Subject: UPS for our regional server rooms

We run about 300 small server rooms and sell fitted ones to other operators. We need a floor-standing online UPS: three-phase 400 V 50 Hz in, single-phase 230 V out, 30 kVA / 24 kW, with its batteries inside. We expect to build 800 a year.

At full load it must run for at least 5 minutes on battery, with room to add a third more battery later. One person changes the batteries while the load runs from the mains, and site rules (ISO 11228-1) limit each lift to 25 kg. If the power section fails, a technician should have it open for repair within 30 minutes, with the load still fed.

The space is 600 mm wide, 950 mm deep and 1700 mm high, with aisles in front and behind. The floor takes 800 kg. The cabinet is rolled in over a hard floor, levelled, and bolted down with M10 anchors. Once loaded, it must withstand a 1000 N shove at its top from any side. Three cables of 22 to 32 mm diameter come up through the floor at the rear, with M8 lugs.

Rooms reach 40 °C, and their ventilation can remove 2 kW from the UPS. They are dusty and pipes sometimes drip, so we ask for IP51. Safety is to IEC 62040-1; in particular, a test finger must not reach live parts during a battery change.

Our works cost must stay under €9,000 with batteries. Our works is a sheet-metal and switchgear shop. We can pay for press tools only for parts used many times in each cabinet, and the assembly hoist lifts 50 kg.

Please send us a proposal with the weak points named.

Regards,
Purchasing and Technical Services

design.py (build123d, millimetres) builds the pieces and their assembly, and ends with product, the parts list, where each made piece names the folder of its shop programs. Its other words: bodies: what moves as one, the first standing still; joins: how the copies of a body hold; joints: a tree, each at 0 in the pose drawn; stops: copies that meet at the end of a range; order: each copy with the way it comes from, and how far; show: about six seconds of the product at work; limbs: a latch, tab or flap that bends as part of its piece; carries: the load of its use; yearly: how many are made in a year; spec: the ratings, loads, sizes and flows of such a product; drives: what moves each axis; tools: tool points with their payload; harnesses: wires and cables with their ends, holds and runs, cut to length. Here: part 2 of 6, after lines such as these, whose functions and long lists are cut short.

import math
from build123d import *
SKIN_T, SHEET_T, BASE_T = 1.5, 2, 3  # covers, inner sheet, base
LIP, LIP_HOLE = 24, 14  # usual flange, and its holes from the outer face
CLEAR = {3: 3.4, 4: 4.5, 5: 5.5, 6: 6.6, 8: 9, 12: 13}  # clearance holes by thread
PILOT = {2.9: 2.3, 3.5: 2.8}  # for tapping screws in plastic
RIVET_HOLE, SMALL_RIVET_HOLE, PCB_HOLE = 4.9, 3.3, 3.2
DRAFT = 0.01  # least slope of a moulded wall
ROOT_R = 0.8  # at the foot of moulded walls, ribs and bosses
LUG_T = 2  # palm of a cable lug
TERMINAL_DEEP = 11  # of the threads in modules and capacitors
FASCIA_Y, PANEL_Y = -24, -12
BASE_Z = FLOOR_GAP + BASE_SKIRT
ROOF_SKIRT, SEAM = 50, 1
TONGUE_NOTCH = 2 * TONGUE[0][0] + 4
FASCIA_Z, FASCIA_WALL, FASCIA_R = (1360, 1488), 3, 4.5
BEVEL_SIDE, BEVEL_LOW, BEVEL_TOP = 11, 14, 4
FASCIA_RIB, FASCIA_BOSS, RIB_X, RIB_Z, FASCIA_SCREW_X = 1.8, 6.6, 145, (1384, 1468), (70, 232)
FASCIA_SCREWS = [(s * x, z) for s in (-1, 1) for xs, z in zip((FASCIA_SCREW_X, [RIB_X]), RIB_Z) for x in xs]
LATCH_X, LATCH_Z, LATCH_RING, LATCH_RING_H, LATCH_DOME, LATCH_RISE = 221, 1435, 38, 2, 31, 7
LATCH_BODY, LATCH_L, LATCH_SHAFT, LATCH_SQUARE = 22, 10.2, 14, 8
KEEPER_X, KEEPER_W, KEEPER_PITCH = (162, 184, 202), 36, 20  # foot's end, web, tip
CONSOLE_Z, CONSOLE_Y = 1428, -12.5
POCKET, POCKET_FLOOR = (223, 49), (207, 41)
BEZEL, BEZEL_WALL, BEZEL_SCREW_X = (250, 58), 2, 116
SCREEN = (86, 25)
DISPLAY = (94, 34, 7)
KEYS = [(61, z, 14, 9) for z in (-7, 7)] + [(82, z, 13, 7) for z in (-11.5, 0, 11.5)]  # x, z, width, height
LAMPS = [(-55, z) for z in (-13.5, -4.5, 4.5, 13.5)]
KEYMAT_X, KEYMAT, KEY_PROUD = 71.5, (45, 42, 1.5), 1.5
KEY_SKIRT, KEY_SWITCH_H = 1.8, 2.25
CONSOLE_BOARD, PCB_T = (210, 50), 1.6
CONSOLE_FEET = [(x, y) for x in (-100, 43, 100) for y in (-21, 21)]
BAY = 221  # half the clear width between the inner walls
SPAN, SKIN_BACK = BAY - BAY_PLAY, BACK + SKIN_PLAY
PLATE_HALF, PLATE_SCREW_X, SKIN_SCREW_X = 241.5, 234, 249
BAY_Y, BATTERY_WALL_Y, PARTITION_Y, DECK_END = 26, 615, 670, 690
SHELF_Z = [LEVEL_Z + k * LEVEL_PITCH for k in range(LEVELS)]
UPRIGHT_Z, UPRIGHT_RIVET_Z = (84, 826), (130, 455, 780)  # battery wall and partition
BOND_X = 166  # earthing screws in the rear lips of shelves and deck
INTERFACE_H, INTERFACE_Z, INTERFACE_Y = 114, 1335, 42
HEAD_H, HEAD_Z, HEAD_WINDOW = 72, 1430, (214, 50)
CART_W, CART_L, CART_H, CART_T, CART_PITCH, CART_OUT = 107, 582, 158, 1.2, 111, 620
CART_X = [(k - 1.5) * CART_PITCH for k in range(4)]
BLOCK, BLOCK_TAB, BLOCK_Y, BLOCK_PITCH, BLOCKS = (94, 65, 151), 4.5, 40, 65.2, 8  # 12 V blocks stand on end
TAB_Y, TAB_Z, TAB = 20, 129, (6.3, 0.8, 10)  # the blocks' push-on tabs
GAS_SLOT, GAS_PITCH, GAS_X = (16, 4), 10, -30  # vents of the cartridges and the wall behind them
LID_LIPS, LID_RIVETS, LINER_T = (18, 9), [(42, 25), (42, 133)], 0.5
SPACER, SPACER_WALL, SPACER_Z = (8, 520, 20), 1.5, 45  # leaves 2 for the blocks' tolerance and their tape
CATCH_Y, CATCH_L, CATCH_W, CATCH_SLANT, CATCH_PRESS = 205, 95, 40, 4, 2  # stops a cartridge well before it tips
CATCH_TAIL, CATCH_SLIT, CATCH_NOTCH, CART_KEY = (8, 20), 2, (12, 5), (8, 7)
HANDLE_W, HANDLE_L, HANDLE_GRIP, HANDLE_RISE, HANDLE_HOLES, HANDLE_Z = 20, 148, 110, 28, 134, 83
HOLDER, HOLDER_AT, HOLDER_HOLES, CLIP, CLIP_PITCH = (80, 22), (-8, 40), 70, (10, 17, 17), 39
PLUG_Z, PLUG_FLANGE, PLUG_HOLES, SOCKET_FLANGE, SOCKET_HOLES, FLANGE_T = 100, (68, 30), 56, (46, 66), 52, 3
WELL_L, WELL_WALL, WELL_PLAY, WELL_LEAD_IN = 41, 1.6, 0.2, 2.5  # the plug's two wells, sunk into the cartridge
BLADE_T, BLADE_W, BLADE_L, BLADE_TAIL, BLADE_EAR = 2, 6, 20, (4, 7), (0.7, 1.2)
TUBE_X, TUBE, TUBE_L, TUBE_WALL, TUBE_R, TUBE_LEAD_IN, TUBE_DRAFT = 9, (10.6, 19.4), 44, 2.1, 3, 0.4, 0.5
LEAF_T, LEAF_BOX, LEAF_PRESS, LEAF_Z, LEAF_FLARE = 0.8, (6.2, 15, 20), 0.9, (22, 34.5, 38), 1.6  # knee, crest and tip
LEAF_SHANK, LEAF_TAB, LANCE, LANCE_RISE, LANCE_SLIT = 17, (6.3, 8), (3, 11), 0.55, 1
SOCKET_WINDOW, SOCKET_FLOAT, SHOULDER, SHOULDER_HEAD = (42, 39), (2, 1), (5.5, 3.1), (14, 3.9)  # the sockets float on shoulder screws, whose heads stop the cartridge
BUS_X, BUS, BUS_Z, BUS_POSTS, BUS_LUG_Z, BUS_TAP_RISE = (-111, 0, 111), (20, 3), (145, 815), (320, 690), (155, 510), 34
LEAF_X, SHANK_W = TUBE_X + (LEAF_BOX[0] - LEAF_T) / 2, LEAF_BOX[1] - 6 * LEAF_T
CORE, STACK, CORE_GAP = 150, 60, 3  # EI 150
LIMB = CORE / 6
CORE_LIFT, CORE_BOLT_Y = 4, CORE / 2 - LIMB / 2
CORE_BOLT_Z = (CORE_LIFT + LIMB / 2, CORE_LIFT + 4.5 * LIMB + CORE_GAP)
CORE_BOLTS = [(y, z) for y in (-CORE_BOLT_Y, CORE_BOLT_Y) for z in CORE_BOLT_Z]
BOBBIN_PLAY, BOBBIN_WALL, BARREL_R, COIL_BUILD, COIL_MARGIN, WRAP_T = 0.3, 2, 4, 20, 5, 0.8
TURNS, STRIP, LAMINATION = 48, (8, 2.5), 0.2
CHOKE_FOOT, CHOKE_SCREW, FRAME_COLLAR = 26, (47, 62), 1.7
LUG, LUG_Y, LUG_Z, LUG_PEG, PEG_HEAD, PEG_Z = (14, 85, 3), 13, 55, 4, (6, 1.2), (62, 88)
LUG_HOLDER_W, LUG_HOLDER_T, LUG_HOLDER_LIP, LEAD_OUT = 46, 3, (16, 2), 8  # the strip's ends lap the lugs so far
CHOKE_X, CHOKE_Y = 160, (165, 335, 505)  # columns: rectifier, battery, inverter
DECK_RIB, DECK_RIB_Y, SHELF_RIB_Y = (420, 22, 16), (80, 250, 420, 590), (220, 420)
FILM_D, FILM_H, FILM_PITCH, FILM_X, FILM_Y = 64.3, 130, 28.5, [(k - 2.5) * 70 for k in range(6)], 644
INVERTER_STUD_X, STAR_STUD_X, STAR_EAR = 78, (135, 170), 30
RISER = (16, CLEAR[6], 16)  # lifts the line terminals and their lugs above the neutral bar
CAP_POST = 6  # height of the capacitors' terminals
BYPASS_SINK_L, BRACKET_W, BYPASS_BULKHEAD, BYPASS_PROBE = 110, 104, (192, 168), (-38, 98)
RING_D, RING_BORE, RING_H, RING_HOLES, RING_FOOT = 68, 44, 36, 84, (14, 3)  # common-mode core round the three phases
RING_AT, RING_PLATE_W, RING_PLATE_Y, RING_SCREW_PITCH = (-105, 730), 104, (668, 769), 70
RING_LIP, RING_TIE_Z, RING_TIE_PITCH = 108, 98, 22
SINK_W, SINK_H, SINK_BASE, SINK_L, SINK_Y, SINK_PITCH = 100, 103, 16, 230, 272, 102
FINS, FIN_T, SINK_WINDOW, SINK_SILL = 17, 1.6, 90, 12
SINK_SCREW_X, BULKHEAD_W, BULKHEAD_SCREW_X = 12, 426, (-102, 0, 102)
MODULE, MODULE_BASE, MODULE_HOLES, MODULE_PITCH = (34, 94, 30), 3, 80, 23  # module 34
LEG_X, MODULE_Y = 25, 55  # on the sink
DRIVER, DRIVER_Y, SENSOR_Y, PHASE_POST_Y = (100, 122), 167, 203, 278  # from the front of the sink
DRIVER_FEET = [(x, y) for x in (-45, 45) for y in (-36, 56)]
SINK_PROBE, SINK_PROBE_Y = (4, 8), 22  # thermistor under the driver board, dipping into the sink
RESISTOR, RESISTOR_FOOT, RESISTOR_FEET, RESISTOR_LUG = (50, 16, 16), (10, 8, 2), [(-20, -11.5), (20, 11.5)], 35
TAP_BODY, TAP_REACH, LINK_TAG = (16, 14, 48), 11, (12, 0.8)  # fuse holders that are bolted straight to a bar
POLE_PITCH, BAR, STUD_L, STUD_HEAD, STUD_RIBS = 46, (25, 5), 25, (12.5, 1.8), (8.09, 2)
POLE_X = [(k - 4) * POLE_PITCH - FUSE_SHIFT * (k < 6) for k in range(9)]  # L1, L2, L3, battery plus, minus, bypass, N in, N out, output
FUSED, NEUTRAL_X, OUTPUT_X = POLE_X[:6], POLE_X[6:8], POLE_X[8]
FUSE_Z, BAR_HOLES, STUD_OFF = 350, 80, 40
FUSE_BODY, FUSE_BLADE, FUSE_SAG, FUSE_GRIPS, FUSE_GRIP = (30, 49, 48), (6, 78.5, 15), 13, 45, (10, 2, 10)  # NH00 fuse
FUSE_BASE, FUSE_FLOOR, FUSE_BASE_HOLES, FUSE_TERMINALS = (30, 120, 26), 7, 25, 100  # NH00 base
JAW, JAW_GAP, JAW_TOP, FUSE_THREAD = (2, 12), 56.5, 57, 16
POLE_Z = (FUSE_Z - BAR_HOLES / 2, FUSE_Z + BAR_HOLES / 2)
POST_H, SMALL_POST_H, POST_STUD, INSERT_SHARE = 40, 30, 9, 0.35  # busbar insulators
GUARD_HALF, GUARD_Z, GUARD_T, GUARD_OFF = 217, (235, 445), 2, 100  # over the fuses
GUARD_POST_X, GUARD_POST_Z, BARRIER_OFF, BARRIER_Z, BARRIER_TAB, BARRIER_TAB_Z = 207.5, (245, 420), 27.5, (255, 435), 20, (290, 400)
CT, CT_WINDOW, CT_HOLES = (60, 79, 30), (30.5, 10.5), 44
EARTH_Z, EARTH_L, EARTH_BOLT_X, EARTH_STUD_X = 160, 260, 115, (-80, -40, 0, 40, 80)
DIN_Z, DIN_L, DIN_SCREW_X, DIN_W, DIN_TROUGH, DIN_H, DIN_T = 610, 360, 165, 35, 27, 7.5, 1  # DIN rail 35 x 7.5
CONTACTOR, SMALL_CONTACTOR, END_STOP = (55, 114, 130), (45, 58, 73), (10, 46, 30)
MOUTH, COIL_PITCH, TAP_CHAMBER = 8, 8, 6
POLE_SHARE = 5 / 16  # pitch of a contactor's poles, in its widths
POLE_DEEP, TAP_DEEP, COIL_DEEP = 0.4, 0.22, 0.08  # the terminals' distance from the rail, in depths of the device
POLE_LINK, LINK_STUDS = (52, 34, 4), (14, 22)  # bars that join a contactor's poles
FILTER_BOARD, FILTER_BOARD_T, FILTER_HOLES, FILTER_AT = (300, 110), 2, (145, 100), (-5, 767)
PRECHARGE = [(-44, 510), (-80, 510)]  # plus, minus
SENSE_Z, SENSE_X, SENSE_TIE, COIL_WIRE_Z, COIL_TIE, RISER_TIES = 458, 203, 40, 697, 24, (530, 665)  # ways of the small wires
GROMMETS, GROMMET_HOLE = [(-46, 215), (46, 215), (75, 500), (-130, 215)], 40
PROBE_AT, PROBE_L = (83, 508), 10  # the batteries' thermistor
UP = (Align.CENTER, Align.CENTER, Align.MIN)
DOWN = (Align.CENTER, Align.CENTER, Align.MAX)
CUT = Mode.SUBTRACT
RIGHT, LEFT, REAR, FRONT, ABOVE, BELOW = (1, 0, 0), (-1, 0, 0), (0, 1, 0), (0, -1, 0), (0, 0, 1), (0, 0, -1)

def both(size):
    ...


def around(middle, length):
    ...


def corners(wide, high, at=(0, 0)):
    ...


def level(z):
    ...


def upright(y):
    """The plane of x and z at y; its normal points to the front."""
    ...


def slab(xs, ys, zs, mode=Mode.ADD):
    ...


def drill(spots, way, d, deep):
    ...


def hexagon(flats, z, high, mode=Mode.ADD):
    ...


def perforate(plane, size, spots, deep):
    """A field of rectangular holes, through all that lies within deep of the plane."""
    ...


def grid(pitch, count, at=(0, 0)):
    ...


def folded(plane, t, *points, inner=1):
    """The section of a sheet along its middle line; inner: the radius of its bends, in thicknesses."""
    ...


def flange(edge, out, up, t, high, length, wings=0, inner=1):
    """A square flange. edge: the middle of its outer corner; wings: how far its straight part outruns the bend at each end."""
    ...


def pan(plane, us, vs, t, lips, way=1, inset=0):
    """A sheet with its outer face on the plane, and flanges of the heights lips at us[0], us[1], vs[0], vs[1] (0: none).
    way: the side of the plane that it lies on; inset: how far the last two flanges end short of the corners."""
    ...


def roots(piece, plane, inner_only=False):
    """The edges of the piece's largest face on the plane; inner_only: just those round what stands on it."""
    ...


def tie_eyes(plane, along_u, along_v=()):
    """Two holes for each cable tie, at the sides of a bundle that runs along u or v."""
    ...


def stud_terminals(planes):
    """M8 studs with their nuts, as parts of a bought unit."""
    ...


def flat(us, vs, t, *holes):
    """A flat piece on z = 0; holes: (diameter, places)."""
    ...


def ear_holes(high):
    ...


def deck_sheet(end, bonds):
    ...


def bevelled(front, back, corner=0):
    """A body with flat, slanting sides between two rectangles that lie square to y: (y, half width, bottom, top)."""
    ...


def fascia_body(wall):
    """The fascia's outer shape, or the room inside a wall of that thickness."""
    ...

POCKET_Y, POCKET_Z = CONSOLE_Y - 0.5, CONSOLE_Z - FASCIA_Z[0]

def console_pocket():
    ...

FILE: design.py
def make_fascia():
    """Origin: the middle of the lower edge, in the plane of the carcass's front."""
    wall = FASCIA_WALL
    inner, (low, high) = FASCIA_Y + wall, (z - FASCIA_Z[0] for z in RIB_Z)
    screws = [(x, PANEL_Y, z - FASCIA_Z[0]) for x, z in FASCIA_SCREWS]
    with BuildPart() as ribs:  # screw bosses and the ribs between them
        with BuildSketch() as web:
            with Locations((0, low)):
                Rectangle(2 * FASCIA_SCREW_X[-1], FASCIA_RIB)
                with GridLocations(2 * RIB_X, 0, 2, 1):
                    Rectangle(FASCIA_RIB, high - low, align=(Align.CENTER, Align.MIN))
            with Locations(*[Pos(x, z) * Rot(Z=45) for x, _, z in screws]):
                Circle(FASCIA_BOSS / 2)
            fillet(ShapeList(corner for flank in web.edges().filter_by(GeomType.LINE) for corner in flank.vertices()), wall / 2)
        extrude(amount=PANEL_Y - inner, taper=1)
    with BuildPart() as pilot:
        Cylinder(PILOT[3.5] / 2, PANEL_Y - inner + wall / 4, align=UP)
        fillet(pilot.edges().sort_by(Axis.Z)[-1], ROOT_R)
    with BuildPart() as fascia:
        add(fascia_body(0))
        add(fascia_body(wall), mode=CUT)
        with BuildSketch(Plane.XY.rotated((0, 0, 180))) as notch:  # the panel's tongue enters
            Trapezoid(TONGUE_NOTCH, -PANEL_Y, 89, align=(Align.CENTER, Align.MIN))
            fillet(notch.vertices().group_by(Axis.Y)[-1], wall / 2)
        extrude(amount=BEVEL_LOW, mode=CUT)
        add(bevelled((inner, POCKET[0] / 2 + 1, *around(POCKET_Z, POCKET[1] + 4)), (POCKET_Y, POCKET_FLOOR[0] / 2 + wall, *around(POCKET_Z, POCKET_FLOOR[1] + 2 * wall)), corner=4))
        add(Plane((0, inner, 0), LEFT, REAR) * ribs.part)
        fillet(roots(fascia, upright(inner), inner_only=True), wall / 3)
        add(console_pocket(), mode=CUT)
        with Locations(*[Plane(spot, z_dir=FRONT) for spot in screws]):
            add(pilot.part, mode=CUT)
        drill([(x, FASCIA_Y, LATCH_Z - FASCIA_Z[0]) for x in both(LATCH_X)], REAR, LATCH_BODY + 0.4, wall)  # 22 mm hole
    return fascia.part


KEEPER_SCREW_X = KEEPER_X[0] + 8


def make_latch_keeper():
    foot, lip = SKIN_T - 1.5 * SHEET_T, FASCIA_Y + LATCH_L - SHEET_T / 2
    start, web, tip = (x - KEEPER_SCREW_X for x in KEEPER_X)
    with BuildPart() as keeper:
        extrude(folded(Plane.XY, SHEET_T, (start, foot), (web, foot), (web, lip), (tip, lip)), KEEPER_W / 2, both=True)
        drill([(0, 0, z) for z in around(0, KEEPER_PITCH)], FRONT, CLEAR[4], 2 * SHEET_T)
    return keeper.part


def make_head_plate():
    """Its lower lip reaches back over the interface plate and shuts the recess."""
    console, keepers = CONSOLE_Z - HEAD_Z, corners(2 * KEEPER_SCREW_X, KEEPER_PITCH, (0, LATCH_Z - HEAD_Z))
    with BuildPart() as plate:
        pan(level(SHEET_T), both(PLATE_HALF), (-HEAD_H / 2 - SEAM, HEAD_H / 2), SHEET_T, (0, 0, INTERFACE_Y + 2 * SHEET_T, 0), way=-1, inset=LIP)
        for d, spots in ((CLEAR[5], ear_holes(HEAD_H)), (3.8, [(x, console) for x in both(BEZEL_SCREW_X)]), (4, keepers)):  # tapped M4 for the keepers
            drill([(x, y, 0) for x, y in spots], ABOVE, d, SHEET_T)
        slab(around(0, HEAD_WINDOW[0]), around(console, HEAD_WINDOW[1]), (0, SHEET_T), CUT)
    return plate.part


# ======== Console: z points to the viewer, from the bezel's face

BEZEL_DEEP = SKIN_T - SHEET_T - CONSOLE_Y
BOARD_DEEP = BEZEL_WALL + DISPLAY[2]


def key_outlines(z, play):
    with BuildSketch(level(z)) as keys:
        for x, y, wide, high in KEYS:
            with Locations((x, y)):
                RectangleRounded(wide + 2 * play, high + 2 * play, 3 + play)
    return keys.sketch


def make_console_bezel():
    with BuildPart() as bezel:
        with BuildSketch(level(-BEZEL_DEEP)):
            RectangleRounded(*BEZEL, 4)
        extrude(amount=BEZEL_DEEP, taper=1)
        with BuildSketch(level(-BEZEL_DEEP)):
            RectangleRounded(BEZEL[0] - 2 * BEZEL_WALL, BEZEL[1] - 2 * BEZEL_WALL, 2)
        extrude(amount=BEZEL_DEEP - BEZEL_WALL, taper=1, mode=CUT)
        for spots, deep, outer, pilot in ((CONSOLE_FEET, BOARD_DEEP, 5, PILOT[2.9]), ([(x, 0) for x in both(BEZEL_SCREW_X)], BEZEL_DEEP, 6, PILOT[3.5])):
            with Locations(*[(x, y, -deep) for x, y in spots]):  # screw bosses
                Cone(outer / 2, outer / 2 + 0.1, deep - BEZEL_WALL, align=UP)
                Cone(pilot / 2, pilot / 2 - 0.1, deep - 0.75 * BEZEL_WALL, align=UP, mode=CUT)
        fillet(roots(bezel, level(-BEZEL_WALL)), ROOT_R)
        Box(*SCREEN, BEZEL_WALL, align=DOWN, mode=CUT)
        extrude(key_outlines(0, 0.3), -BEZEL_WALL, mode=CUT)
        drill([(x, y, 0) for x, y in LAMPS], BELOW, 2.9, BEZEL_WALL)
    return bezel.part


def make_keymat():
    """Each key stands on a sloping skirt over its switch."""
    with BuildPart() as mat:
        with BuildSketch():
            with Locations((KEYMAT_X, 0)):
                RectangleRounded(*KEYMAT[:2], 2)
        extrude(amount=KEYMAT[2])
        extrude(key_outlines(KEYMAT[2], KEY_SKIRT), KEY_SKIRT - 0.1, taper=45)
        extrude(key_outlines(KEYMAT[2], 0), BOARD_DEEP + KEY_PROUD - KEYMAT[2], taper=1)
        extrude(key_outlines(0, KEY_SKIRT), KEY_SWITCH_H, taper=45, mode=CUT)
    return mat.part


def board(size, holes, thick=PCB_T):
    return flat(around(0, size[0]), around(0, size[1]), thick, (PCB_HOLE, holes))


def make_console_board():
    return board(CONSOLE_BOARD, CONSOLE_FEET)


def make_display():
    with BuildPart() as display:
        Box(*DISPLAY, align=UP)
        Box(SCREEN[0] - 0.6, SCREEN[1] - 0.6, BOARD_DEEP - 0.5, align=UP)
    return display.part


def make_light_pipe():
    with BuildPart() as pipe:
        Cylinder(1.5, BOARD_DEEP - 1.5, align=DOWN)
        Cone(2, 1.4, 0.8, align=UP)
    return pipe.part


# ======== Battery cartridge: origin in the middle of its lower front edge

PLUG_RIVETS = [(x, PLUG_Z) for x in around(0, PLUG_HOLES)]
WELL = [size + 2 * WELL_PLAY for size in TUBE]
GAS_VENTS = [(GAS_X, CART_H - k * GAS_PITCH) for k in (1, 2)]
HOLDER_RIVETS = [(x, HOLDER_AT[1]) for x in around(HOLDER_AT[0], HOLDER_HOLES)]
CATCH_ROOT, CATCH_TIP_Y = (CATCH_Y + CATCH_L, CART_H - CART_T / 2), CATCH_Y - CATCH_TAIL[1]


def make_cartridge_tray():
    """The shoulders of a sprung tongue in its top meet the lip of the shelf above; a thumb on the tongue's tail frees them."""
    (root, middle), slant = CATCH_ROOT, math.tan(math.radians(CATCH_SLANT))
    heel, tip = root + 2 * CATCH_SLIT, (CATCH_TIP_Y, middle + (root - CATCH_TIP_Y) * slant)
    with BuildPart() as tray:
        pan(Plane.YZ.offset(-CART_W / 2), (0, CART_L), (0, CART_H), CART_T, [CART_W] * 4)
        slab(both(CATCH_W / 2 + CATCH_SLIT), (CATCH_TIP_Y - CATCH_SLIT, heel), (CART_H - CART_T, CART_H), CUT)
        extrude(folded(Plane.YZ, CART_T, (heel, middle), CATCH_ROOT, tip, inner=3), CATCH_W / 2, both=True)
        for side in (-1, 1):
            slab((side * CATCH_TAIL[0] / 2, side * CATCH_W / 2), (CATCH_TIP_Y - CATCH_SLIT, CATCH_Y), (CART_H, CART_H + LIP), CUT)
        slab(around(0, CART_KEY[0]), (CART_L - CART_T, CART_L), (CART_H, CART_H + CART_KEY[1]))  # upside down, it can't enter
        drill([(x, 0, z) for x, z in LID_RIVETS], REAR, SMALL_RIVET_HOLE, CART_L)
        drill([(x, CART_L, z) for x, z in PLUG_RIVETS + HOLDER_RIVETS], FRONT, SMALL_RIVET_HOLE, CART_T)
        slab(both(TUBE_X + WELL[0] / 2 + WELL_LEAD_IN + SEAM), (CART_L - CART_T, CART_L), around(PLUG_Z, WELL[1] + 2 * (WELL_LEAD_IN + SEAM)), CUT)
        perforate(upright(CART_L / 2), GAS_SLOT, GAS_VENTS, CART_L)
    return tray.part


def make_cartridge_lid():
    ends, sides = LID_LIPS
    with BuildPart() as lid:
        pan(Plane.YZ.offset(CART_W / 2), (CART_T, CART_L - CART_T), (CART_T + 0.2, CART_H - CART_T - 0.2), CART_T, (ends, ends, sides, sides), way=-1, inset=10)
        drill([(x, 0, z) for x, z in LID_RIVETS], REAR, SMALL_RIVET_HOLE, CART_L)
    return lid.part


def make_lid_liner():
    return flat(around(0, CART_L - 10), around(0, CART_H - 10), LINER_T)


def make_block_spacer():
    """Keeps the blocks on the tray's wall, and their tabs off the lid."""
    wide, long, high = SPACER
    with BuildPart() as spacer:
        with BuildSketch(Plane.XZ):
            RectangleRounded(wide, high, SPACER_WALL + 1)
            RectangleRounded(wide - 2 * SPACER_WALL, high - 2 * SPACER_WALL, 1, mode=CUT)
        extrude(amount=long / 2, both=True)
    return spacer.part


def make_handle():
    foot, grip = SHEET_T / 2, HANDLE_RISE - SHEET_T / 2
    half = [(HANDLE_GRIP / 2, grip), (HANDLE_GRIP / 2, foot), (HANDLE_L / 2, foot)]
    with BuildPart() as handle:
        extrude(folded(Plane.YZ, SHEET_T, *((-y, z) for y, z in half[::-1]), *half), HANDLE_W / 2, both=True)
        drill([(0, y, 0) for y in around(0, HANDLE_HOLES)], ABOVE, RIVET_HOLE, SHEET_T)
    return handle.part


def pole_outlines(z, size, corner, grown=0):
    with BuildSketch(level(z)) as poles:
        with GridLocations(2 * TUBE_X, 0, 2, 1):
            RectangleRounded(*(side + 2 * grown for side in size), corner + grown)
    return poles.sketch


def connector_flange(size):
    with BuildSketch() as outline:
        RectangleRounded(*size, 4)
    extrude(outline.sketch, -FLANGE_T)


def make_plug_housing():
    """Origin: on the tray's wall. A finger enters a well by 18.5 at most, and the blade ends 21 inside."""
    with BuildPart() as wells:
        extrude(pole_outlines(0, WELL, TUBE_R), -WELL_L, taper=TUBE_DRAFT)
        fillet(wells.edges().group_by(Axis.Z)[0], ROOT_R)
    with BuildPart() as plug:
        connector_flange(PLUG_FLANGE)
        extrude(pole_outlines(-FLANGE_T, WELL, TUBE_R, WELL_WALL), -WELL_L, taper=TUBE_DRAFT)
        fillet(roots(plug, level(-FLANGE_T), inner_only=True), ROOT_R)
        add(wells.part, mode=CUT)
        chamfer(roots(plug, Plane.XY, inner_only=True), WELL_LEAD_IN)
        drill([(x, 0, 0) for x in around(0, PLUG_HOLES)], BELOW, SMALL_RIVET_HOLE, FLANGE_T)
        with Locations(*[(x, 0, -WELL_L) for x in both(TUBE_X)]):
            Box(BLADE_TAIL[0] + 0.1, BLADE_T + 0.1, FLANGE_T, align=DOWN, mode=CUT)
    return plug.part


def blade_blank():
    with BuildPart() as blade:
        with BuildSketch(Plane.XZ) as outline:
            Rectangle(BLADE_W, BLADE_L, align=(Align.CENTER, Align.MIN))
            chamfer(outline.vertices().group_by(Axis.Y)[-1], 1.5)
            Rectangle(BLADE_TAIL[0], FLANGE_T + BLADE_TAIL[1], align=(Align.CENTER, Align.MAX))
        extrude(amount=BLADE_T / 2, both=True)
    return blade.part


def make_plug_blade():
    """Its shoulders lie on the well's floor, and two ears are staked out of its tail behind."""
    (reach, long), edge = BLADE_EAR, BLADE_TAIL[0] / 2
    with BuildPart() as blade:
        add(blade_blank())
        for side in (-1, 1):
            slab((side * edge, side * (edge + reach)), around(0, BLADE_T), (-FLANGE_T, -FLANGE_T - long))
            slab((side * edge, side * (edge - reach)), around(0, BLADE_T), (-FLANGE_T - long, -FLANGE_T - 2 * long), CUT)
    return blade.part


def make_socket_housing():
    """Its tubes are too narrow and deep for a finger."""
    bore = [side - 2 * TUBE_WALL for side in TUBE]
    with BuildPart() as bores:
        extrude(pole_outlines(0, bore, 0.3), TUBE_L, taper=-TUBE_DRAFT)
    with BuildPart() as socket:
        connector_flange(SOCKET_FLANGE)
        extrude(pole_outlines(0, TUBE, TUBE_R), TUBE_L, taper=TUBE_DRAFT)
        fillet(roots(socket, Plane.XY, inner_only=True), ROOT_R)
        chamfer(socket.edges().group_by(Axis.Z)[-1], TUBE_LEAD_IN)
        add(bores.part, mode=CUT)
        with BuildSketch():
            with GridLocations(0, SOCKET_HOLES, 1, 2):
                SlotOverall(*(SHOULDER[0] + 2 * play for play in SOCKET_FLOAT))
            with GridLocations(2 * LEAF_X, 0, 2, 1):
                Rectangle(LEAF_T + 0.1, SHANK_W + 0.1)
        extrude(amount=-FLANGE_T, mode=CUT)
    return socket.part


def make_socket_leaf():
    """A channel whose two leaves grip the blade between them, with 11 N each. The channel stands on the tube's floor,
    and a lance in its shank springs out behind the flange; the tail is a 6.3 x 0.8 push-on tab."""
    (high, wide, long), back, tip = LEAF_BOX, LEAF_T / 2, -FLANGE_T - 0.05
    flank, crest, root = (wide - LEAF_T) / 2, (BLADE_T + LEAF_T) / 2 - LEAF_PRESS, tip - LANCE[1]
    with BuildPart() as leaf:
        slab(both(back), around(0, SHANK_W), (-LEAF_SHANK, long))
        slab(both(back), around(0, LEAF_TAB[0]), (-LEAF_SHANK - LEAF_TAB[1], -LEAF_SHANK))
        for side in (-1, 1):
            flange((back, side * wide / 2, long / 2), (0, side, 0), LEFT, LEAF_T, high, long, inner=2)
            line = zip((flank, flank, crest, crest + LEAF_FLARE), (long, *LEAF_Z))
            extrude(folded(Plane.YZ.offset(back - high), LEAF_T, *((side * y, z) for y, z in line), inner=3), high - 3 * LEAF_T, dir=RIGHT)
        slab(both(back), both(LANCE[0] / 2 + LANCE_SLIT), (root - LANCE_SLIT, tip + LANCE_SLIT), CUT)
        extrude(folded(Plane.XZ, LEAF_T, (0, root - LANCE_SLIT), (0, root), (-LANCE_RISE, tip), inner=3), LANCE[0] / 2, both=True)
    return leaf.part


def make_battery_block():
    """12 V lead-acid block, 151 x 65 x 94, standing on end with its two 6.3 tabs toward +x."""
    with BuildPart() as block:
        slab((0, BLOCK[0]), around(0, BLOCK[1]), (0, BLOCK[2]))
        chamfer(block.edges().filter_by(Axis.Y), 1.5)
        for y in both(TAB_Y):
            slab((BLOCK[0], BLOCK[0] + BLOCK_TAB), around(y, TAB[0]), (TAB_Z + TAB[2] - TAB[1], TAB_Z + TAB[2]))
            slab(around(BLOCK[0] + BLOCK_TAB, TAB[1]), around(y, TAB[0]), (TAB_Z, TAB_Z + TAB[2]))
    return block.part


def make_cartridge_fuse():
    """Fuse 14 x 51 in its open holder, with a screw clamp in each clip."""
    with BuildPart() as fuse:
        Box(*HOLDER, 3, align=UP)
        with GridLocations(HOLDER_HOLES, 0, 2, 1):
            Hole(SMALL_RIVET_HOLE / 2)
        with GridLocations(CLIP_PITCH, 0, 2, 1):
            Box(*CLIP, align=UP)
        with Locations((0, 0, 13)):
            Cylinder(14.3 / 2, 51, rotation=(0, 90, 0))
    return fuse.part


# ======== Battery wall and rear partition: origin on the face without flanges, at the height of the base

SOCKETS = [(x, z + PLUG_Z) for z in SHELF_Z for x in CART_X]
SOCKET_SCREWS = [(x, dz) for x, z in SOCKETS for dz in around(z, SOCKET_HOLES)]
SHELF_BONDS = [(x, z - LIP_HOLE) for z in SHELF_Z for x in both(BOND_X)]
BUS_LUGS = [(x, BUS_LUG_Z[x == 0]) for x in BUS_X]
BUS_FEET = [(x, z) for x in BUS_X for z in BUS_POSTS]
POLE_FEET = [(x, z) for x in (*NEUTRAL_X, OUTPUT_X) for z in POLE_Z]
PRECHARGE_SCREWS = [(x + v, z + u) for x, z in PRECHARGE for u, v in RESISTOR_FEET]
RAIL_ROW = [("End stop", END_STOP), ("Contactor", CONTACTOR), ("Precharge contactor", SMALL_CONTACTOR), ("Battery contactor", CONTACTOR),
            ("Linked contactor", CONTACTOR), ("End stop", END_STOP), ("Linked contactor", CONTACTOR), ("End stop", END_STOP)]  # a stop keeps the bare links apart
RAIL_WIDTHS = [size[0] for _, size in RAIL_ROW]
RAIL_X = [sum(RAIL_WIDTHS[:k]) + (wide - sum(RAIL_WIDTHS)) / 2 for k, wide in enumerate(RAIL_WIDTHS)]
CONTACTOR_X = MAINS_K, PRECHARGE_K, BATTERY_K, BACKFEED_K, INVERTER_K = [x for x, (_, size) in zip(RAIL_X, RAIL_ROW) if size != END_STOP]
PRECHARGE_TAPS = [(x, PARTITION_Y + DIN_H + TAP_DEEP * CONTACTOR[2], DIN_Z + CONTACTOR[1] / 2) for x in around(BATTERY_K, 2 * CONTACTOR[0] * POLE_SHARE)]  # plus, minus
CT_LEAD_X = OUTPUT_X - POLE_PITCH / 2
SENSE_TIES, COIL_TIES = [(x + SENSE_TIE, SENSE_Z) for x in POLE_X[:-1]], [(x - COIL_TIE, COIL_WIRE_Z) for x in CONTACTOR_X]
SENSE_RISER, CT_RISER = ([(x, z) for z in RISER_TIES] for x in (SENSE_X, CT_LEAD_X))
GUARD_POSTS, BARRIER_X = [(x, z) for x in both(GUARD_POST_X) for z in GUARD_POST_Z], [x + BARRIER_OFF for x in FUSED]
BARRIER_SLOT, BARRIER_SLOTS = (GUARD_T + 0.4, BARRIER_TAB + 0.4), [(x, z - BASE_Z) for x in BARRIER_X for z in BARRIER_TAB_Z]


def upright_sheet(way, *holes):
    pan(Plane.XZ, both(SPAN), [z - BASE_Z for z in UPRIGHT_Z], SHEET_T, (LIP, LIP, 0, 0), way)
    drill([(-BAY, -way * LIP_HOLE, z - BASE_Z) for z in UPRIGHT_RIVET_Z], RIGHT, RIVET_HOLE, 2 * BAY)
    for d, spots in holes:
        drill([(x, 0, z - BASE_Z) for x, z in spots], (0, -way, 0), d, SHEET_T)


def make_battery_wall():
    with BuildPart() as wall:
        upright_sheet(-1, (4, [*SOCKET_SCREWS, PROBE_AT]), (CLEAR[5], SHELF_BONDS), (CLEAR[6], BUS_FEET))  # tapped M4
        with Locations(*[(x, SHEET_T / 2, z - BASE_Z) for x, z in SOCKETS]):
            Box(SOCKET_WINDOW[0], SHEET_T, SOCKET_WINDOW[1], mode=CUT)
        perforate(Plane.XZ, GAS_SLOT, [(x + u, z - PLUG_Z - BASE_Z + v) for x, z in SOCKETS for u, v in GAS_VENTS], 2 * SHEET_T)
    return wall.part


def make_battery_bar():
    """The strings' leads and the main lead are welded to it on the bench."""
    return flat(around(0, BUS[0]), (0, BUS_Z[1] - BUS_Z[0]), BUS[1], (CLEAR[6], [(0, z - BUS_Z[0]) for z in BUS_POSTS]))


def make_partition():
    """Holes of 3 and 5 are tapped."""
    with BuildPart() as partition:
        upright_sheet(1, (CLEAR[8], POLE_FEET), (STUD_HEAD[0] + 1.5, [(x, EARTH_Z) for x in EARTH_STUD_X]),
                      (GROMMET_HOLE, GROMMETS), (CLEAR[4], [(x, FUSE_Z) for x in around(OUTPUT_X, CT_HOLES)]),
                      (5, [(x, DIN_Z) for x in both(DIN_SCREW_X)] + [(x, EARTH_Z) for x in both(EARTH_BOLT_X)] + GUARD_POSTS),
                      (5, [(x, z) for x in FUSED for z in around(FUSE_Z, FUSE_BASE_HOLES)]),
                      (3, grid(FILTER_HOLES, (3, 2), FILTER_AT) + PRECHARGE_SCREWS))
        tie_eyes(Plane((0, 0, -BASE_Z), RIGHT, FRONT), SENSE_TIES + COIL_TIES, SENSE_RISER + CT_RISER)
        perforate(Plane.XZ, BARRIER_SLOT, BARRIER_SLOTS, 2 * SHEET_T)
    return partition.part


def make_pole_barrier():
    """Stands between two fuses, with its tabs in the partition and the guard."""
    with BuildPart() as barrier:
        with BuildSketch(Plane.YZ):
            with Locations((0, BARRIER_Z[0] - BASE_Z)):
                Rectangle(GUARD_OFF, BARRIER_Z[1] - BARRIER_Z[0], align=Align.MIN)
            with Locations(*[(GUARD_OFF / 2, z - BASE_Z) for z in BARRIER_TAB_Z]):
                RectangleRounded(GUARD_OFF + 5 * GUARD_T, BARRIER_TAB, GUARD_T)
        extrude(amount=GUARD_T / 2, both=True)
    return barrier.part


def make_fuse_guard():
    """The battery fuses stay live with the mains off."""
    with BuildPart() as guard:
        with BuildSketch():
            with Locations((0, sum(GUARD_Z) / 2 - BASE_Z)):
                RectangleRounded(2 * GUARD_HALF, GUARD_Z[1] - GUARD_Z[0], 5)
            with Locations(*[(x, z - BASE_Z) for x, z in GUARD_POSTS]):
                Circle(CLEAR[5] / 2, mode=CUT)
            with Locations(*BARRIER_SLOTS):
                Rectangle(*BARRIER_SLOT, mode=CUT)
        extrude(amount=GUARD_T)
    return guard.part


def make_thermistor():
    with BuildPart() as sensor:
        hexagon(8, 0, PROBE_L / 2)
        Cylinder(3, PROBE_L, align=UP)
        Cylinder(2, 6, align=DOWN)
    return sensor.part


BAR_END = BAR[0] / 2
BAR_STUDS = both(BAR_HOLES / 2 + STUD_OFF)


def through_bar(xs):
    bolts, studs = ([(x, y) for x in xs for y in ys] for ys in (around(0, BAR_HOLES), BAR_STUDS))
    return flat(both(xs[-1] + BAR_END), both(BAR_STUDS[1] + BAR_END), BAR[1], (CLEAR[8], bolts), (8, studs))


def make_neutral_bar():
    return through_bar(around(0, POLE_PITCH))


def make_output_bar():
    return through_bar([0])


def make_earth_bar():
    return flat(around(0, EARTH_L), around(0, BAR[0]), BAR[1], (CLEAR[5], [(x, 0) for x in both(EARTH_BOLT_X)]), (8, [(x, 0) for x in EARTH_STUD_X]))


FILTER_FEET = grid(FILTER_HOLES, (3, 2))


def make_filter_board():
    return board(FILTER_BOARD, FILTER_FEET, FILTER_BOARD_T)


def make_main_fuse():
    """NH00 fuse. Origin: under the middle of its blades."""
    top = FUSE_BODY[2] - FUSE_SAG
    with BuildPart() as fuse:
        Box(*FUSE_BLADE, align=UP)
        chamfer(fuse.edges().filter_by(Axis.Y).group_by(Axis.Z)[0], 1.5)
        with Locations((0, 0, -FUSE_SAG)):
            Box(*FUSE_BODY, align=UP)
        with Locations(*[(0, y, top) for y in around(0, FUSE_GRIPS + FUSE_GRIP[1])]):  # lugs for the handle
            Box(*FUSE_GRIP, align=UP)
    return fuse.part


def make_fuse_base():
    """NH00 base: sprung jaws, drawn as the blade spreads them, and a tapped M8 terminal that is fast in each end."""
    (wide, _, high), (thick, deep) = FUSE_BASE, JAW
    with BuildPart() as base:
        Box(*FUSE_BASE, align=UP)
        slab(around(0, wide), around(0, JAW_GAP), (FUSE_FLOOR, high), CUT)
        drill([(0, y, 0) for y in around(0, FUSE_BASE_HOLES)], ABOVE, CLEAR[6], FUSE_FLOOR)
        drill([(0, y, high) for y in around(0, FUSE_TERMINALS)], BELOW, 8, FUSE_THREAD)
        with Locations((0, 0, high)), GridLocations(FUSE_BLADE[0] + thick, JAW_GAP + deep, 2, 2):
            Box(thick, deep, JAW_TOP - high, align=UP)
    return base.part


def fuse_tap(tag, t, body):
    """A holder for a 10 x 38 fuse on a tag, with a screw clamp at its far end."""
    with BuildPart() as tap:
        Cylinder(tag / 2, t, align=UP)
        slab(around(0, tag), (0, TAP_REACH), (0, t))
        slab(around(0, body[0]), (TAP_REACH, TAP_REACH + body[1]), (0, body[2]))
        Hole(tag / 4 + 0.2)
    return tap.part


LINE_TAP_MOUTH = (TAP_BODY[0] / 2, TAP_REACH + TAP_BODY[1] / 2, TAP_BODY[2] - MOUTH)
LINK_TAP_MOUTHS = [(TAP_BODY[0] / 2, TAP_REACH + TAP_BODY[2] - MOUTH, (k + 0.5) * TAP_BODY[1]) for k in (0, 1)]


def make_line_tap():
    with BuildPart() as tap:
        add(fuse_tap(TAP_BODY[0], LUG_T, TAP_BODY))
        slab(both(TAP_BODY[0] / 4 + 0.2), (-TAP_BODY[0], 0), (0, LUG_T), CUT)  # forked
        drill([LINE_TAP_MOUTH], LEFT, 5, MOUTH)
    return tap.part


def make_link_tap():
    """Two fuses on one tag."""
    wide, high, long = TAP_BODY
    with BuildPart() as tap:
        add(fuse_tap(*LINK_TAG, (wide, long, 2 * high)))
        drill(LINK_TAP_MOUTHS, LEFT, 5, MOUTH)
    return tap.part


def make_precharge_tap():
    """The same holder on a pin, which a contactor's terminal clamps."""
    with BuildPart() as tap:
        Box(*TAP_BODY, align=UP)
        Cylinder(TAP_CHAMBER / 2, MOUTH, align=DOWN)
        drill([(0, 0, TAP_BODY[2])], BELOW, 5, MOUTH)
    return tap.part


def insulator(high, thread, stud=0):
    with BuildPart() as post:
        Cylinder(0.4 * high, high, align=UP)
        with BuildSketch(level(0.3 * high)):
            RegularPolygon(high / 2, 8)
        extrude(amount=0.4 * high)
        drill([(0, 0, high)], BELOW, thread, INSERT_SHARE * high)
        if stud:
            Cylinder(thread / 2, stud, align=DOWN)
        else:
            drill([(0, 0, 0)], ABOVE, thread, INSERT_SHARE * high)
    return post.part


def make_current_transformer():
    """It stands on its foot, with the window along y at the height of the bar."""
    middle = POST_H + BAR[1] / 2
    with BuildPart() as case:
        Box(CT[0], CT[2], middle + CT[1] / 2, align=UP)
        chamfer(case.edges().filter_by(Axis.Y).group_by(Axis.Z)[-1], 8)
        slab(around(0, CT_WINDOW[0]), around(0, CT[2]), around(middle, CT_WINDOW[1]), CUT)
        drill([(x, 0, 0) for x in around(0, CT_HOLES)], ABOVE, 4, 8)
    return case.part


def make_din_rail():
    with BuildPart() as rail:
        slab(around(0, DIN_L), around(0, DIN_TROUGH), (0, DIN_H))
        slab(around(0, DIN_L), around(0, DIN_W), (DIN_H - DIN_T, DIN_H))
        slab(around(0, DIN_L), around(0, DIN_TROUGH - 2 * DIN_T), (DIN_T, DIN_H), CUT)
        drill([(x, 0, 0) for x in both(DIN_SCREW_X)], ABOVE, 5.3, DIN_T)
    return rail.part


def rail_device(wide, high, deep):
    """Origin: on the rail's face; DIN foot."""
    with BuildPart() as case:
        slab(around(0, wide), around(0, high), (-5.5, 0.7 * deep))
        slab(around(0, wide), around(0, 0.6 * high), (0, deep))
        slab(around(0, wide), around(0, 32), (-5.5, 0), CUT)
        slab(around(0, wide), around(0, DIN_W + 0.2), (-DIN_T - 0.2, 0), CUT)
        if wide > END_STOP[0]:
            with Locations((0, 0, POLE_DEEP * deep)), GridLocations(wide * POLE_SHARE, high, 3, 2):  # mouths of the three poles
                Box(wide / 5, 2 * MOUTH, wide / 5, mode=CUT)
            drill([(x, high / 2, COIL_DEEP * deep) for x in around(0, COIL_PITCH)], FRONT, 4, MOUTH)  # coil terminals
            drill([(k * wide * POLE_SHARE, high / 2, TAP_DEEP * deep) for k in (-1, 0, 1)], FRONT, TAP_CHAMBER, MOUTH)  # second chambers, for small wires
    return case.part


def make_linked_contactor():
    """A bar with two studs joins the three poles at each end."""
    wide, high, deep = CONTACTOR
    with BuildPart() as contactor:
        add(rail_device(*CONTACTOR))
        for side in (-1, 1):
            slab(around(0, POLE_LINK[0]), (side * (high / 2 - MOUTH), side * (high / 2 + POLE_LINK[1])), around(POLE_DEEP * deep, POLE_LINK[2]))
        stud_terminals([Plane((x, y, POLE_DEEP * deep + POLE_LINK[2] / 2)) for x in both(LINK_STUDS[0]) for y in both(high / 2 + LINK_STUDS[1])])
    return contactor.part


def make_resistor():
    with BuildPart() as resistor:
        Box(*RESISTOR, align=UP)
        chamfer(resistor.edges().filter_by(Axis.X).group_by(Axis.Z)[-1], 3)
        with Locations(*RESISTOR_FEET):
            Box(*RESISTOR_FOOT, align=UP)
            Hole(CLEAR[3] / 2)
        slab(both(RESISTOR_LUG), both(2), around(RESISTOR[2] / 2, 1))  # solder lugs
    return resistor.part

def grommet(panel, membrane=0):
    with BuildPart() as ring:
        Cylinder(GROMMET_HOLE / 2, panel, align=DOWN)
        Cylinder(24, 2.2, align=UP)
        with Locations((0, 0, -panel)):
            Cone(GROMMET_HOLE / 2 - 0.5, GROMMET_HOLE / 2 + 1, 2.2, align=DOWN)  # the lip that snaps through
        Hole(16)
        if membrane:
            Cylinder(16, membrane, align=UP)
    return ring.part


def make_gland():
    with BuildPart() as gland:
        Cylinder(25, 46, align=UP)
        fillet(gland.edges().sort_by(Axis.Z)[-1], 8)
        hexagon(53, 0, 11)
        hexagon(53, 13, 16)
        Cylinder(20, 14, align=DOWN)  # gland M40 x 1.5
        Hole(16)
        with Locations((0, 0, 38)):
            Cylinder(16, 12)  # blanking plug
    return gland.part


# ======== Chokes: origin on the deck under the core; the laminations are stacked along x

COIL_Z = CORE_LIFT + LIMB
BOBBIN_H = 3 * LIMB - 0.4
WRAP_H = BOBBIN_H - 2 * BOBBIN_WALL
COIL_H = WRAP_H - 2 * COIL_MARGIN
BORE = (STACK + BOBBIN_PLAY, 2 * LIMB + BOBBIN_PLAY)
BARREL = [size + 2 * BOBBIN_WALL + 0.8 for size in BORE]
COIL = [size + 2 * COIL_BUILD for size in BARREL]
CHEEK = (COIL[0] - 1, 4 * LIMB - 0.6)
LUG_X = COIL[0] / 2 + SEAM + LUG_HOLDER_T
LEAD_TOP = COIL_Z + BOBBIN_H - BOBBIN_WALL - ROOT_R
LUG_PEGS = [(y, z) for y in both(LUG_Y) for z in PEG_Z]


def make_choke_core():
    with BuildPart() as core:
        slab(around(0, STACK), around(0, CORE), (CORE_LIFT, CORE_LIFT + 4 * LIMB))
        for y in both(1.5 * LIMB):
            slab(around(0, STACK), around(y, LIMB), (COIL_Z, COIL_Z + 3 * LIMB), CUT)
        drill([(-STACK / 2, y, CORE_BOLT_Z[0]) for y in both(CORE_BOLT_Y)], RIGHT, CLEAR[6], STACK)
    return core.part


def make_choke_yoke():
    with BuildPart() as yoke:
        Box(STACK, CORE, LIMB)
        drill([(-STACK / 2, y, 0) for y in both(CORE_BOLT_Y)], RIGHT, CLEAR[6], STACK)
    return yoke.part


def make_gap_spacer():
    return flat(around(0, STACK - 0.4), around(0, CORE), CORE_GAP)


def winding_room(wide, long):
    """Between the cheeks; it opens toward both sides, the way the mould's slides leave."""
    half = [(wide / 2, BOBBIN_WALL - DRAFT * wide / 2), (wide / 2, BOBBIN_H - BOBBIN_WALL + DRAFT * wide / 2), (0, BOBBIN_H - BOBBIN_WALL)]
    with BuildPart() as room:
        with BuildSketch(Plane.XZ):
            Polygon(*half, *((-x, BOBBIN_H - z) for x, z in half), align=None)
        extrude(amount=long / 2, both=True)
    return room.part


def make_bobbin():
    """In one piece, so that no seam lies between winding and core."""
    (x, y), draft = (size / 2 for size in BARREL), math.degrees(DRAFT)
    half = [(x, DRAFT * x - y), (x, y - DRAFT * x), (0, y)]
    with BuildPart() as bobbin:
        with BuildSketch():
            RectangleRounded(*CHEEK, 8)
        extrude(amount=BOBBIN_H)
        add(winding_room(CORE, CORE), mode=CUT)
        with BuildSketch() as barrel:
            Polygon(*half, *((-u, -v) for u, v in half), align=None)
            fillet(barrel.vertices().filter_by(lambda corner: abs(corner.X) > 1), BARREL_R)
        extrude(amount=BOBBIN_H)
        fillet([edge for edge in bobbin.edges(Select.NEW) if abs(edge.center().Z - BOBBIN_H / 2) > WRAP_H / 2 - ROOT_R], ROOT_R)
        for way in (ABOVE, BELOW):
            with BuildSketch(Plane((0, 0, BOBBIN_H / 2), RIGHT, way)):
                RectangleRounded(*BORE, 0.5)  # EI bobbin
            extrude(amount=BOBBIN_H / 2, taper=-draft, mode=CUT)
    return bobbin.part


def make_winding():
    """1.4 mH, 150 A peak. It ends short of both cheeks, for creepage to the core; both ends leave through the upper margin in glass sleeves,
    and rise behind the lugs to lap them well above all plastic."""
    top, tip, riser = COIL_H + COIL_MARGIN - ROOT_R, LUG_Z + LUG[1] - COIL_Z - BOBBIN_WALL - COIL_MARGIN, LUG_X - 1.5 * SEAM
    with BuildPart() as winding:
        with BuildSketch():
            RectangleRounded(*COIL, BARREL_R + COIL_BUILD)
            RectangleRounded(*BARREL, BARREL_R, mode=CUT)
        extrude(amount=COIL_H)
        for y, x in zip(both(LUG_Y), (BARREL[0] / 2, COIL[0] / 2 - STRIP[1])):
            slab((x, x + STRIP[1]), around(y, STRIP[0]), (COIL_H, top))
            slab((x, riser), around(y, STRIP[0]), (top - STRIP[1], top))
            face = [(riser, top), (riser, tip - 1.5 * LEAD_OUT), (LUG_X, tip - LEAD_OUT), (LUG_X, tip)]
            with BuildSketch(upright(y)):
                Polygon(*face, *((u - STRIP[1], z) for u, z in face[::-1]), align=None)
            extrude(amount=STRIP[0] / 2, both=True)
    return winding.part


def make_coil_wrap():
    """Aramid paper and glass tape: it parts the coil from the outer limbs and from the strip's ends."""
    with BuildPart() as wrap:
        with BuildSketch():
            for over, mode in ((WRAP_T, Mode.ADD), (0, CUT)):
                RectangleRounded(COIL[0] + 2 * over, COIL[1] + 2 * over, BARREL_R + COIL_BUILD + over, mode=mode)
        extrude(amount=WRAP_H - ROOT_R - STRIP[1])
    return wrap.part


def lug_holder(peg):
    """The choke's terminal board: it bridges the coil from cheek to cheek. peg: how far its pegs stand out."""
    (long, thick), back, cheeks = LUG_HOLDER_LIP, LUG_X - LUG_HOLDER_T, (COIL_Z, COIL_Z + BOBBIN_H)
    with BuildPart() as holder:
        slab((back, LUG_X), around(0, LUG_HOLDER_W), (cheeks[0] - thick, cheeks[1] + thick))
        with BuildSketch(Plane.YZ.offset(back)):
            with Locations((0, cheeks[0] - thick / 2), (0, cheeks[1] + thick / 2)):
                Rectangle(LUG_HOLDER_W, thick)
            with Locations(*[(y, cheeks[1] + thick / 2) for y in both(LUG_Y)]):
                Rectangle(STRIP[0] + SEAM, thick, mode=CUT)
        extrude(amount=-long, taper=TUBE_DRAFT)
        for y in both(LUG_Y):
            slab((back, LUG_X), around(y, STRIP[0] + SEAM), (LEAD_TOP - STRIP[1] - SEAM / 2, cheeks[1] + thick), CUT)
        with Locations(*[Plane((LUG_X, *spot), z_dir=RIGHT) for spot in LUG_PEGS]):
            Cone(LUG_PEG / 2 - 0.05, LUG_PEG / 2 - 0.1, peg, align=UP)
    return holder.part


def make_lug_holder():
    """Its pegs are staked hot over the lugs."""
    with BuildPart() as holder:
        add(lug_holder(LUG[2]))
        with Locations(*[Plane((LUG_X + LUG[2], *spot), z_dir=RIGHT) for spot in LUG_PEGS]):
            Cylinder(PEG_HEAD[0] / 2, PEG_HEAD[1], align=UP)
    return holder.part


def choke_frame():
    """Of non-magnetic steel, as it bridges the gap; open above, to pass the lugs."""
    top = CORE_BOLT_Z[1] + LIMB / 2
    with BuildPart() as frame:
        pan(Plane.YZ.offset(STACK / 2), around(0, CORE), (0, top), SHEET_T, (0, 0, CHOKE_FOOT, 0))
        slab((STACK / 2, STACK / 2 + SHEET_T), both(2 * LIMB), (COIL_Z - LUG_HOLDER_LIP[1] - SEAM, top), CUT)
        drill([(STACK / 2, *spot) for spot in CORE_BOLTS[:2]], RIGHT, CLEAR[5], SHEET_T)
        drill([(CHOKE_SCREW[0], y, 0) for y in both(CHOKE_SCREW[1])], ABOVE, CLEAR[5], SHEET_T)
    return frame.part


def make_choke_frame():
    """Two extruded collars are tapped M5 for the screws of the other frame."""
    spots = [(STACK / 2, *spot) for spot in CORE_BOLTS[2:]]
    with BuildPart() as frame:
        add(choke_frame())
        with Locations(*[Plane(spot, z_dir=RIGHT) for spot in spots]):
            Cylinder((5 + SHEET_T) / 2, SHEET_T + FRAME_COLLAR, align=UP)
        drill(spots, RIGHT, 5, SHEET_T + FRAME_COLLAR)
    return frame.part


def make_choke_lug():
    """Staked on the holder, and soldered to the strip's end; its lead is welded on before the choke is fitted."""
    return flat(around(0, LUG[0]), (0, LUG[1]), LUG[2], (LUG_PEG, [(0, z - LUG_Z) for z in PEG_Z]))


CHOKES = [(x, y) for y in CHOKE_Y for x in (-CHOKE_X, 0, CHOKE_X) if x or y != CHOKE_Y[-1]]  # the static bypass takes the ninth place
BRACKET_SCREW_X = both(35)
BRACKET_SCREWS = [(x, y) for x in BRACKET_SCREW_X for y in around(CHOKE_Y[-1], BYPASS_SINK_L + 2 * LIP_HOLE)]
CHOKE_SCREWS = [spot for at in CHOKES for spot in corners(2 * CHOKE_SCREW[0], 2 * CHOKE_SCREW[1], at)]
RING_SCREWS = [(x, RING_AT[1]) for x in around(RING_AT[0], RING_HOLES)]
RING_TIES = grid((RING_TIE_PITCH, 0), (3, 1), (RING_AT[0], RING_TIE_Z))
RING_PLATE_SCREWS = [(x, DECK_END - LIP_HOLE) for x in around(RING_AT[0], RING_SCREW_PITCH)]


def make_choke_deck():
    with BuildPart() as deck:
        deck_sheet(DECK_END, [BOND_X])
        drill([(x, y, 0) for x, y in CHOKE_SCREWS + BRACKET_SCREWS + RING_PLATE_SCREWS], BELOW, 5, SHEET_T)  # tapped M5
        drill([(x, FILM_Y, 0) for x in FILM_X], BELOW, CLEAR[12], SHEET_T)
    return deck.part


def make_deck_rib():
    long, wide, high = DECK_RIB
    top, bottom = -SHEET_T / 2, SHEET_T / 2 - high
    web = wide / 2 - SHEET_T / 2
    with BuildPart() as rib:
        extrude(folded(Plane.YZ, SHEET_T, (-wide / 2, top), (web, top), (web, bottom), (web + LIP_HOLE, bottom)), long / 2, both=True)
    return rib.part


def make_ring_plate():
    """Holds the ring core over the mains contactor. Its hole is wider than the core's bore, so the wires touch only plastic."""
    with BuildPart() as plate:
        pan(Plane.XY, around(RING_AT[0], RING_PLATE_W), RING_PLATE_Y, SHEET_T, (0, 0, 0, RING_LIP))
        for d, spots in ((CLEAR[5], RING_PLATE_SCREWS), (5, RING_SCREWS), ((RING_D + RING_BORE) / 2, [RING_AT])):  # tapped M5 for the core
            drill([(x, y, 0) for x, y in spots], ABOVE, d, SHEET_T)
        drill([(x, FILM_Y, 0) for x in FILM_X], ABOVE, FILM_D + 2 * SHEET_T, SHEET_T)  # clears the capacitors
        tie_eyes(upright(RING_PLATE_Y[1]), [], RING_TIES)
    return plate.part


def make_ring_core():
    with BuildPart() as core:
        with BuildSketch():
            SlotCenterToCenter(RING_HOLES, RING_FOOT[0])
            with GridLocations(RING_HOLES, 0, 2, 1):
                Circle(CLEAR[5] / 2, mode=CUT)
        extrude(amount=RING_FOOT[1])
        Cylinder(RING_D / 2, RING_H, align=UP)
        Hole(RING_BORE / 2)
        fillet(core.edges().group_by(Axis.Z)[-1], 3)
    return core.part


def capacitor(d, high, pitch):
    with BuildPart() as can:
        Cylinder(d / 2, high, align=UP)
        Cylinder(6, 16, align=DOWN)  # stud M12
        with Locations(*[(0, y, high) for y in around(0, pitch)]):
            Cylinder(8, CAP_POST, align=UP)
        drill([(0, y, high + CAP_POST) for y in around(0, pitch)], BELOW, 6, TERMINAL_DEEP)
    return can.part


def make_star_bar():
    """The neutral of all six filter capacitors; both heavy leads go on the studs of its ear."""
    with BuildPart() as bar:
        slab(both(FILM_X[-1] + BUS[0] / 2), around(0, BUS[0]), (0, BUS[1]))
        slab((STAR_STUD_X[0] - BAR_END, FILM_X[-1] + BUS[0] / 2), (0, STAR_EAR + BAR_END), (0, BUS[1]))
        for d, spots in ((CLEAR[6], [(x, 0, 0) for x in FILM_X]), (8, [(x, STAR_EAR, 0) for x in STAR_STUD_X])):
            drill(spots, ABOVE, d, BUS[1])
    return bar.part


def make_inverter_bar():
    """Joins the three inverter legs on their capacitors."""
    return flat((FILM_X[3] - BUS[0] / 2, FILM_X[-1] + BUS[0] / 2), around(0, BUS[0]), BUS[1], (CLEAR[6], [(x, 0) for x in FILM_X[3:]]), (8, [(INVERTER_STUD_X, 0)]))


def bush(d, bore, high):
    with BuildPart() as ring:
        Cylinder(d / 2, high, align=UP)
        Hole(bore / 2)
    return ring.part


def make_terminal_riser():
    return bush(*RISER)


def make_thyristor_link():
    """Sets the module's two thyristors against each other."""
    return flat(around(0, BUS[0]), (-LINK_EDGE, MODULE_PITCH + LINK_EDGE), BUS[1], (CLEAR[6], [(0, 0), (0, MODULE_PITCH)]))


# ======== Power stage


FIN_X = [x for x, _ in grid(((SINK_W - FIN_T) / (FINS - 1), 0), (FINS, 1))]
SINK_TAPS = [(6, 11, [(x, y) for x in both(LEG_X) for y in around(MODULE_Y, MODULE_HOLES)]),  # thread, depth, places; sink 34
             (3, 8, [(x, DRIVER_Y + y) for x, y in DRIVER_FEET])]
BYPASS_TAPS = [(6, 11, [(0, y) for y in around(BYPASS_SINK_L / 2, MODULE_HOLES)]), (4, 8, [BYPASS_PROBE])]  # sink 34
SINK_WELLS = [(SINK_PROBE[0] + 0.2, SINK_PROBE[1] + 0.5, [(0, DRIVER_Y + SINK_PROBE_Y)])]  # filled with paste
END_TAP = (5, 10)


def sink_ends(long):
    return [([(x, y, -SINK_BASE / 2) for x in both(SINK_SCREW_X)], way) for y, way in ((0, REAR), (long, FRONT))]


def finned_sink(long, holes):
    """Origin: the middle of the front edge of the flat face; fins below, along y."""
    with BuildPart() as sink:
        with BuildSketch(Plane.XZ):
            Rectangle(SINK_W, SINK_BASE, align=(Align.CENTER, Align.MAX))
            with Locations(*[(x, 0) for x in FIN_X]):
                Rectangle(FIN_T, SINK_H, align=(Align.CENTER, Align.MAX))
        extrude(amount=long, dir=REAR)
        for spots, way in sink_ends(long):
            drill(spots, way, *END_TAP)
        for d, deep, spots in holes:
            drill([(x, y, 0) for x, y in spots], BELOW, d, deep)
    return sink.part


def make_heat_sink():
    """0.7 m2 of skived fins: about 0.12 K/W in the fans' air."""
    return finned_sink(SINK_L, SINK_TAPS + SINK_WELLS)


def make_bypass_sink():
    return finned_sink(BYPASS_SINK_L, BYPASS_TAPS)
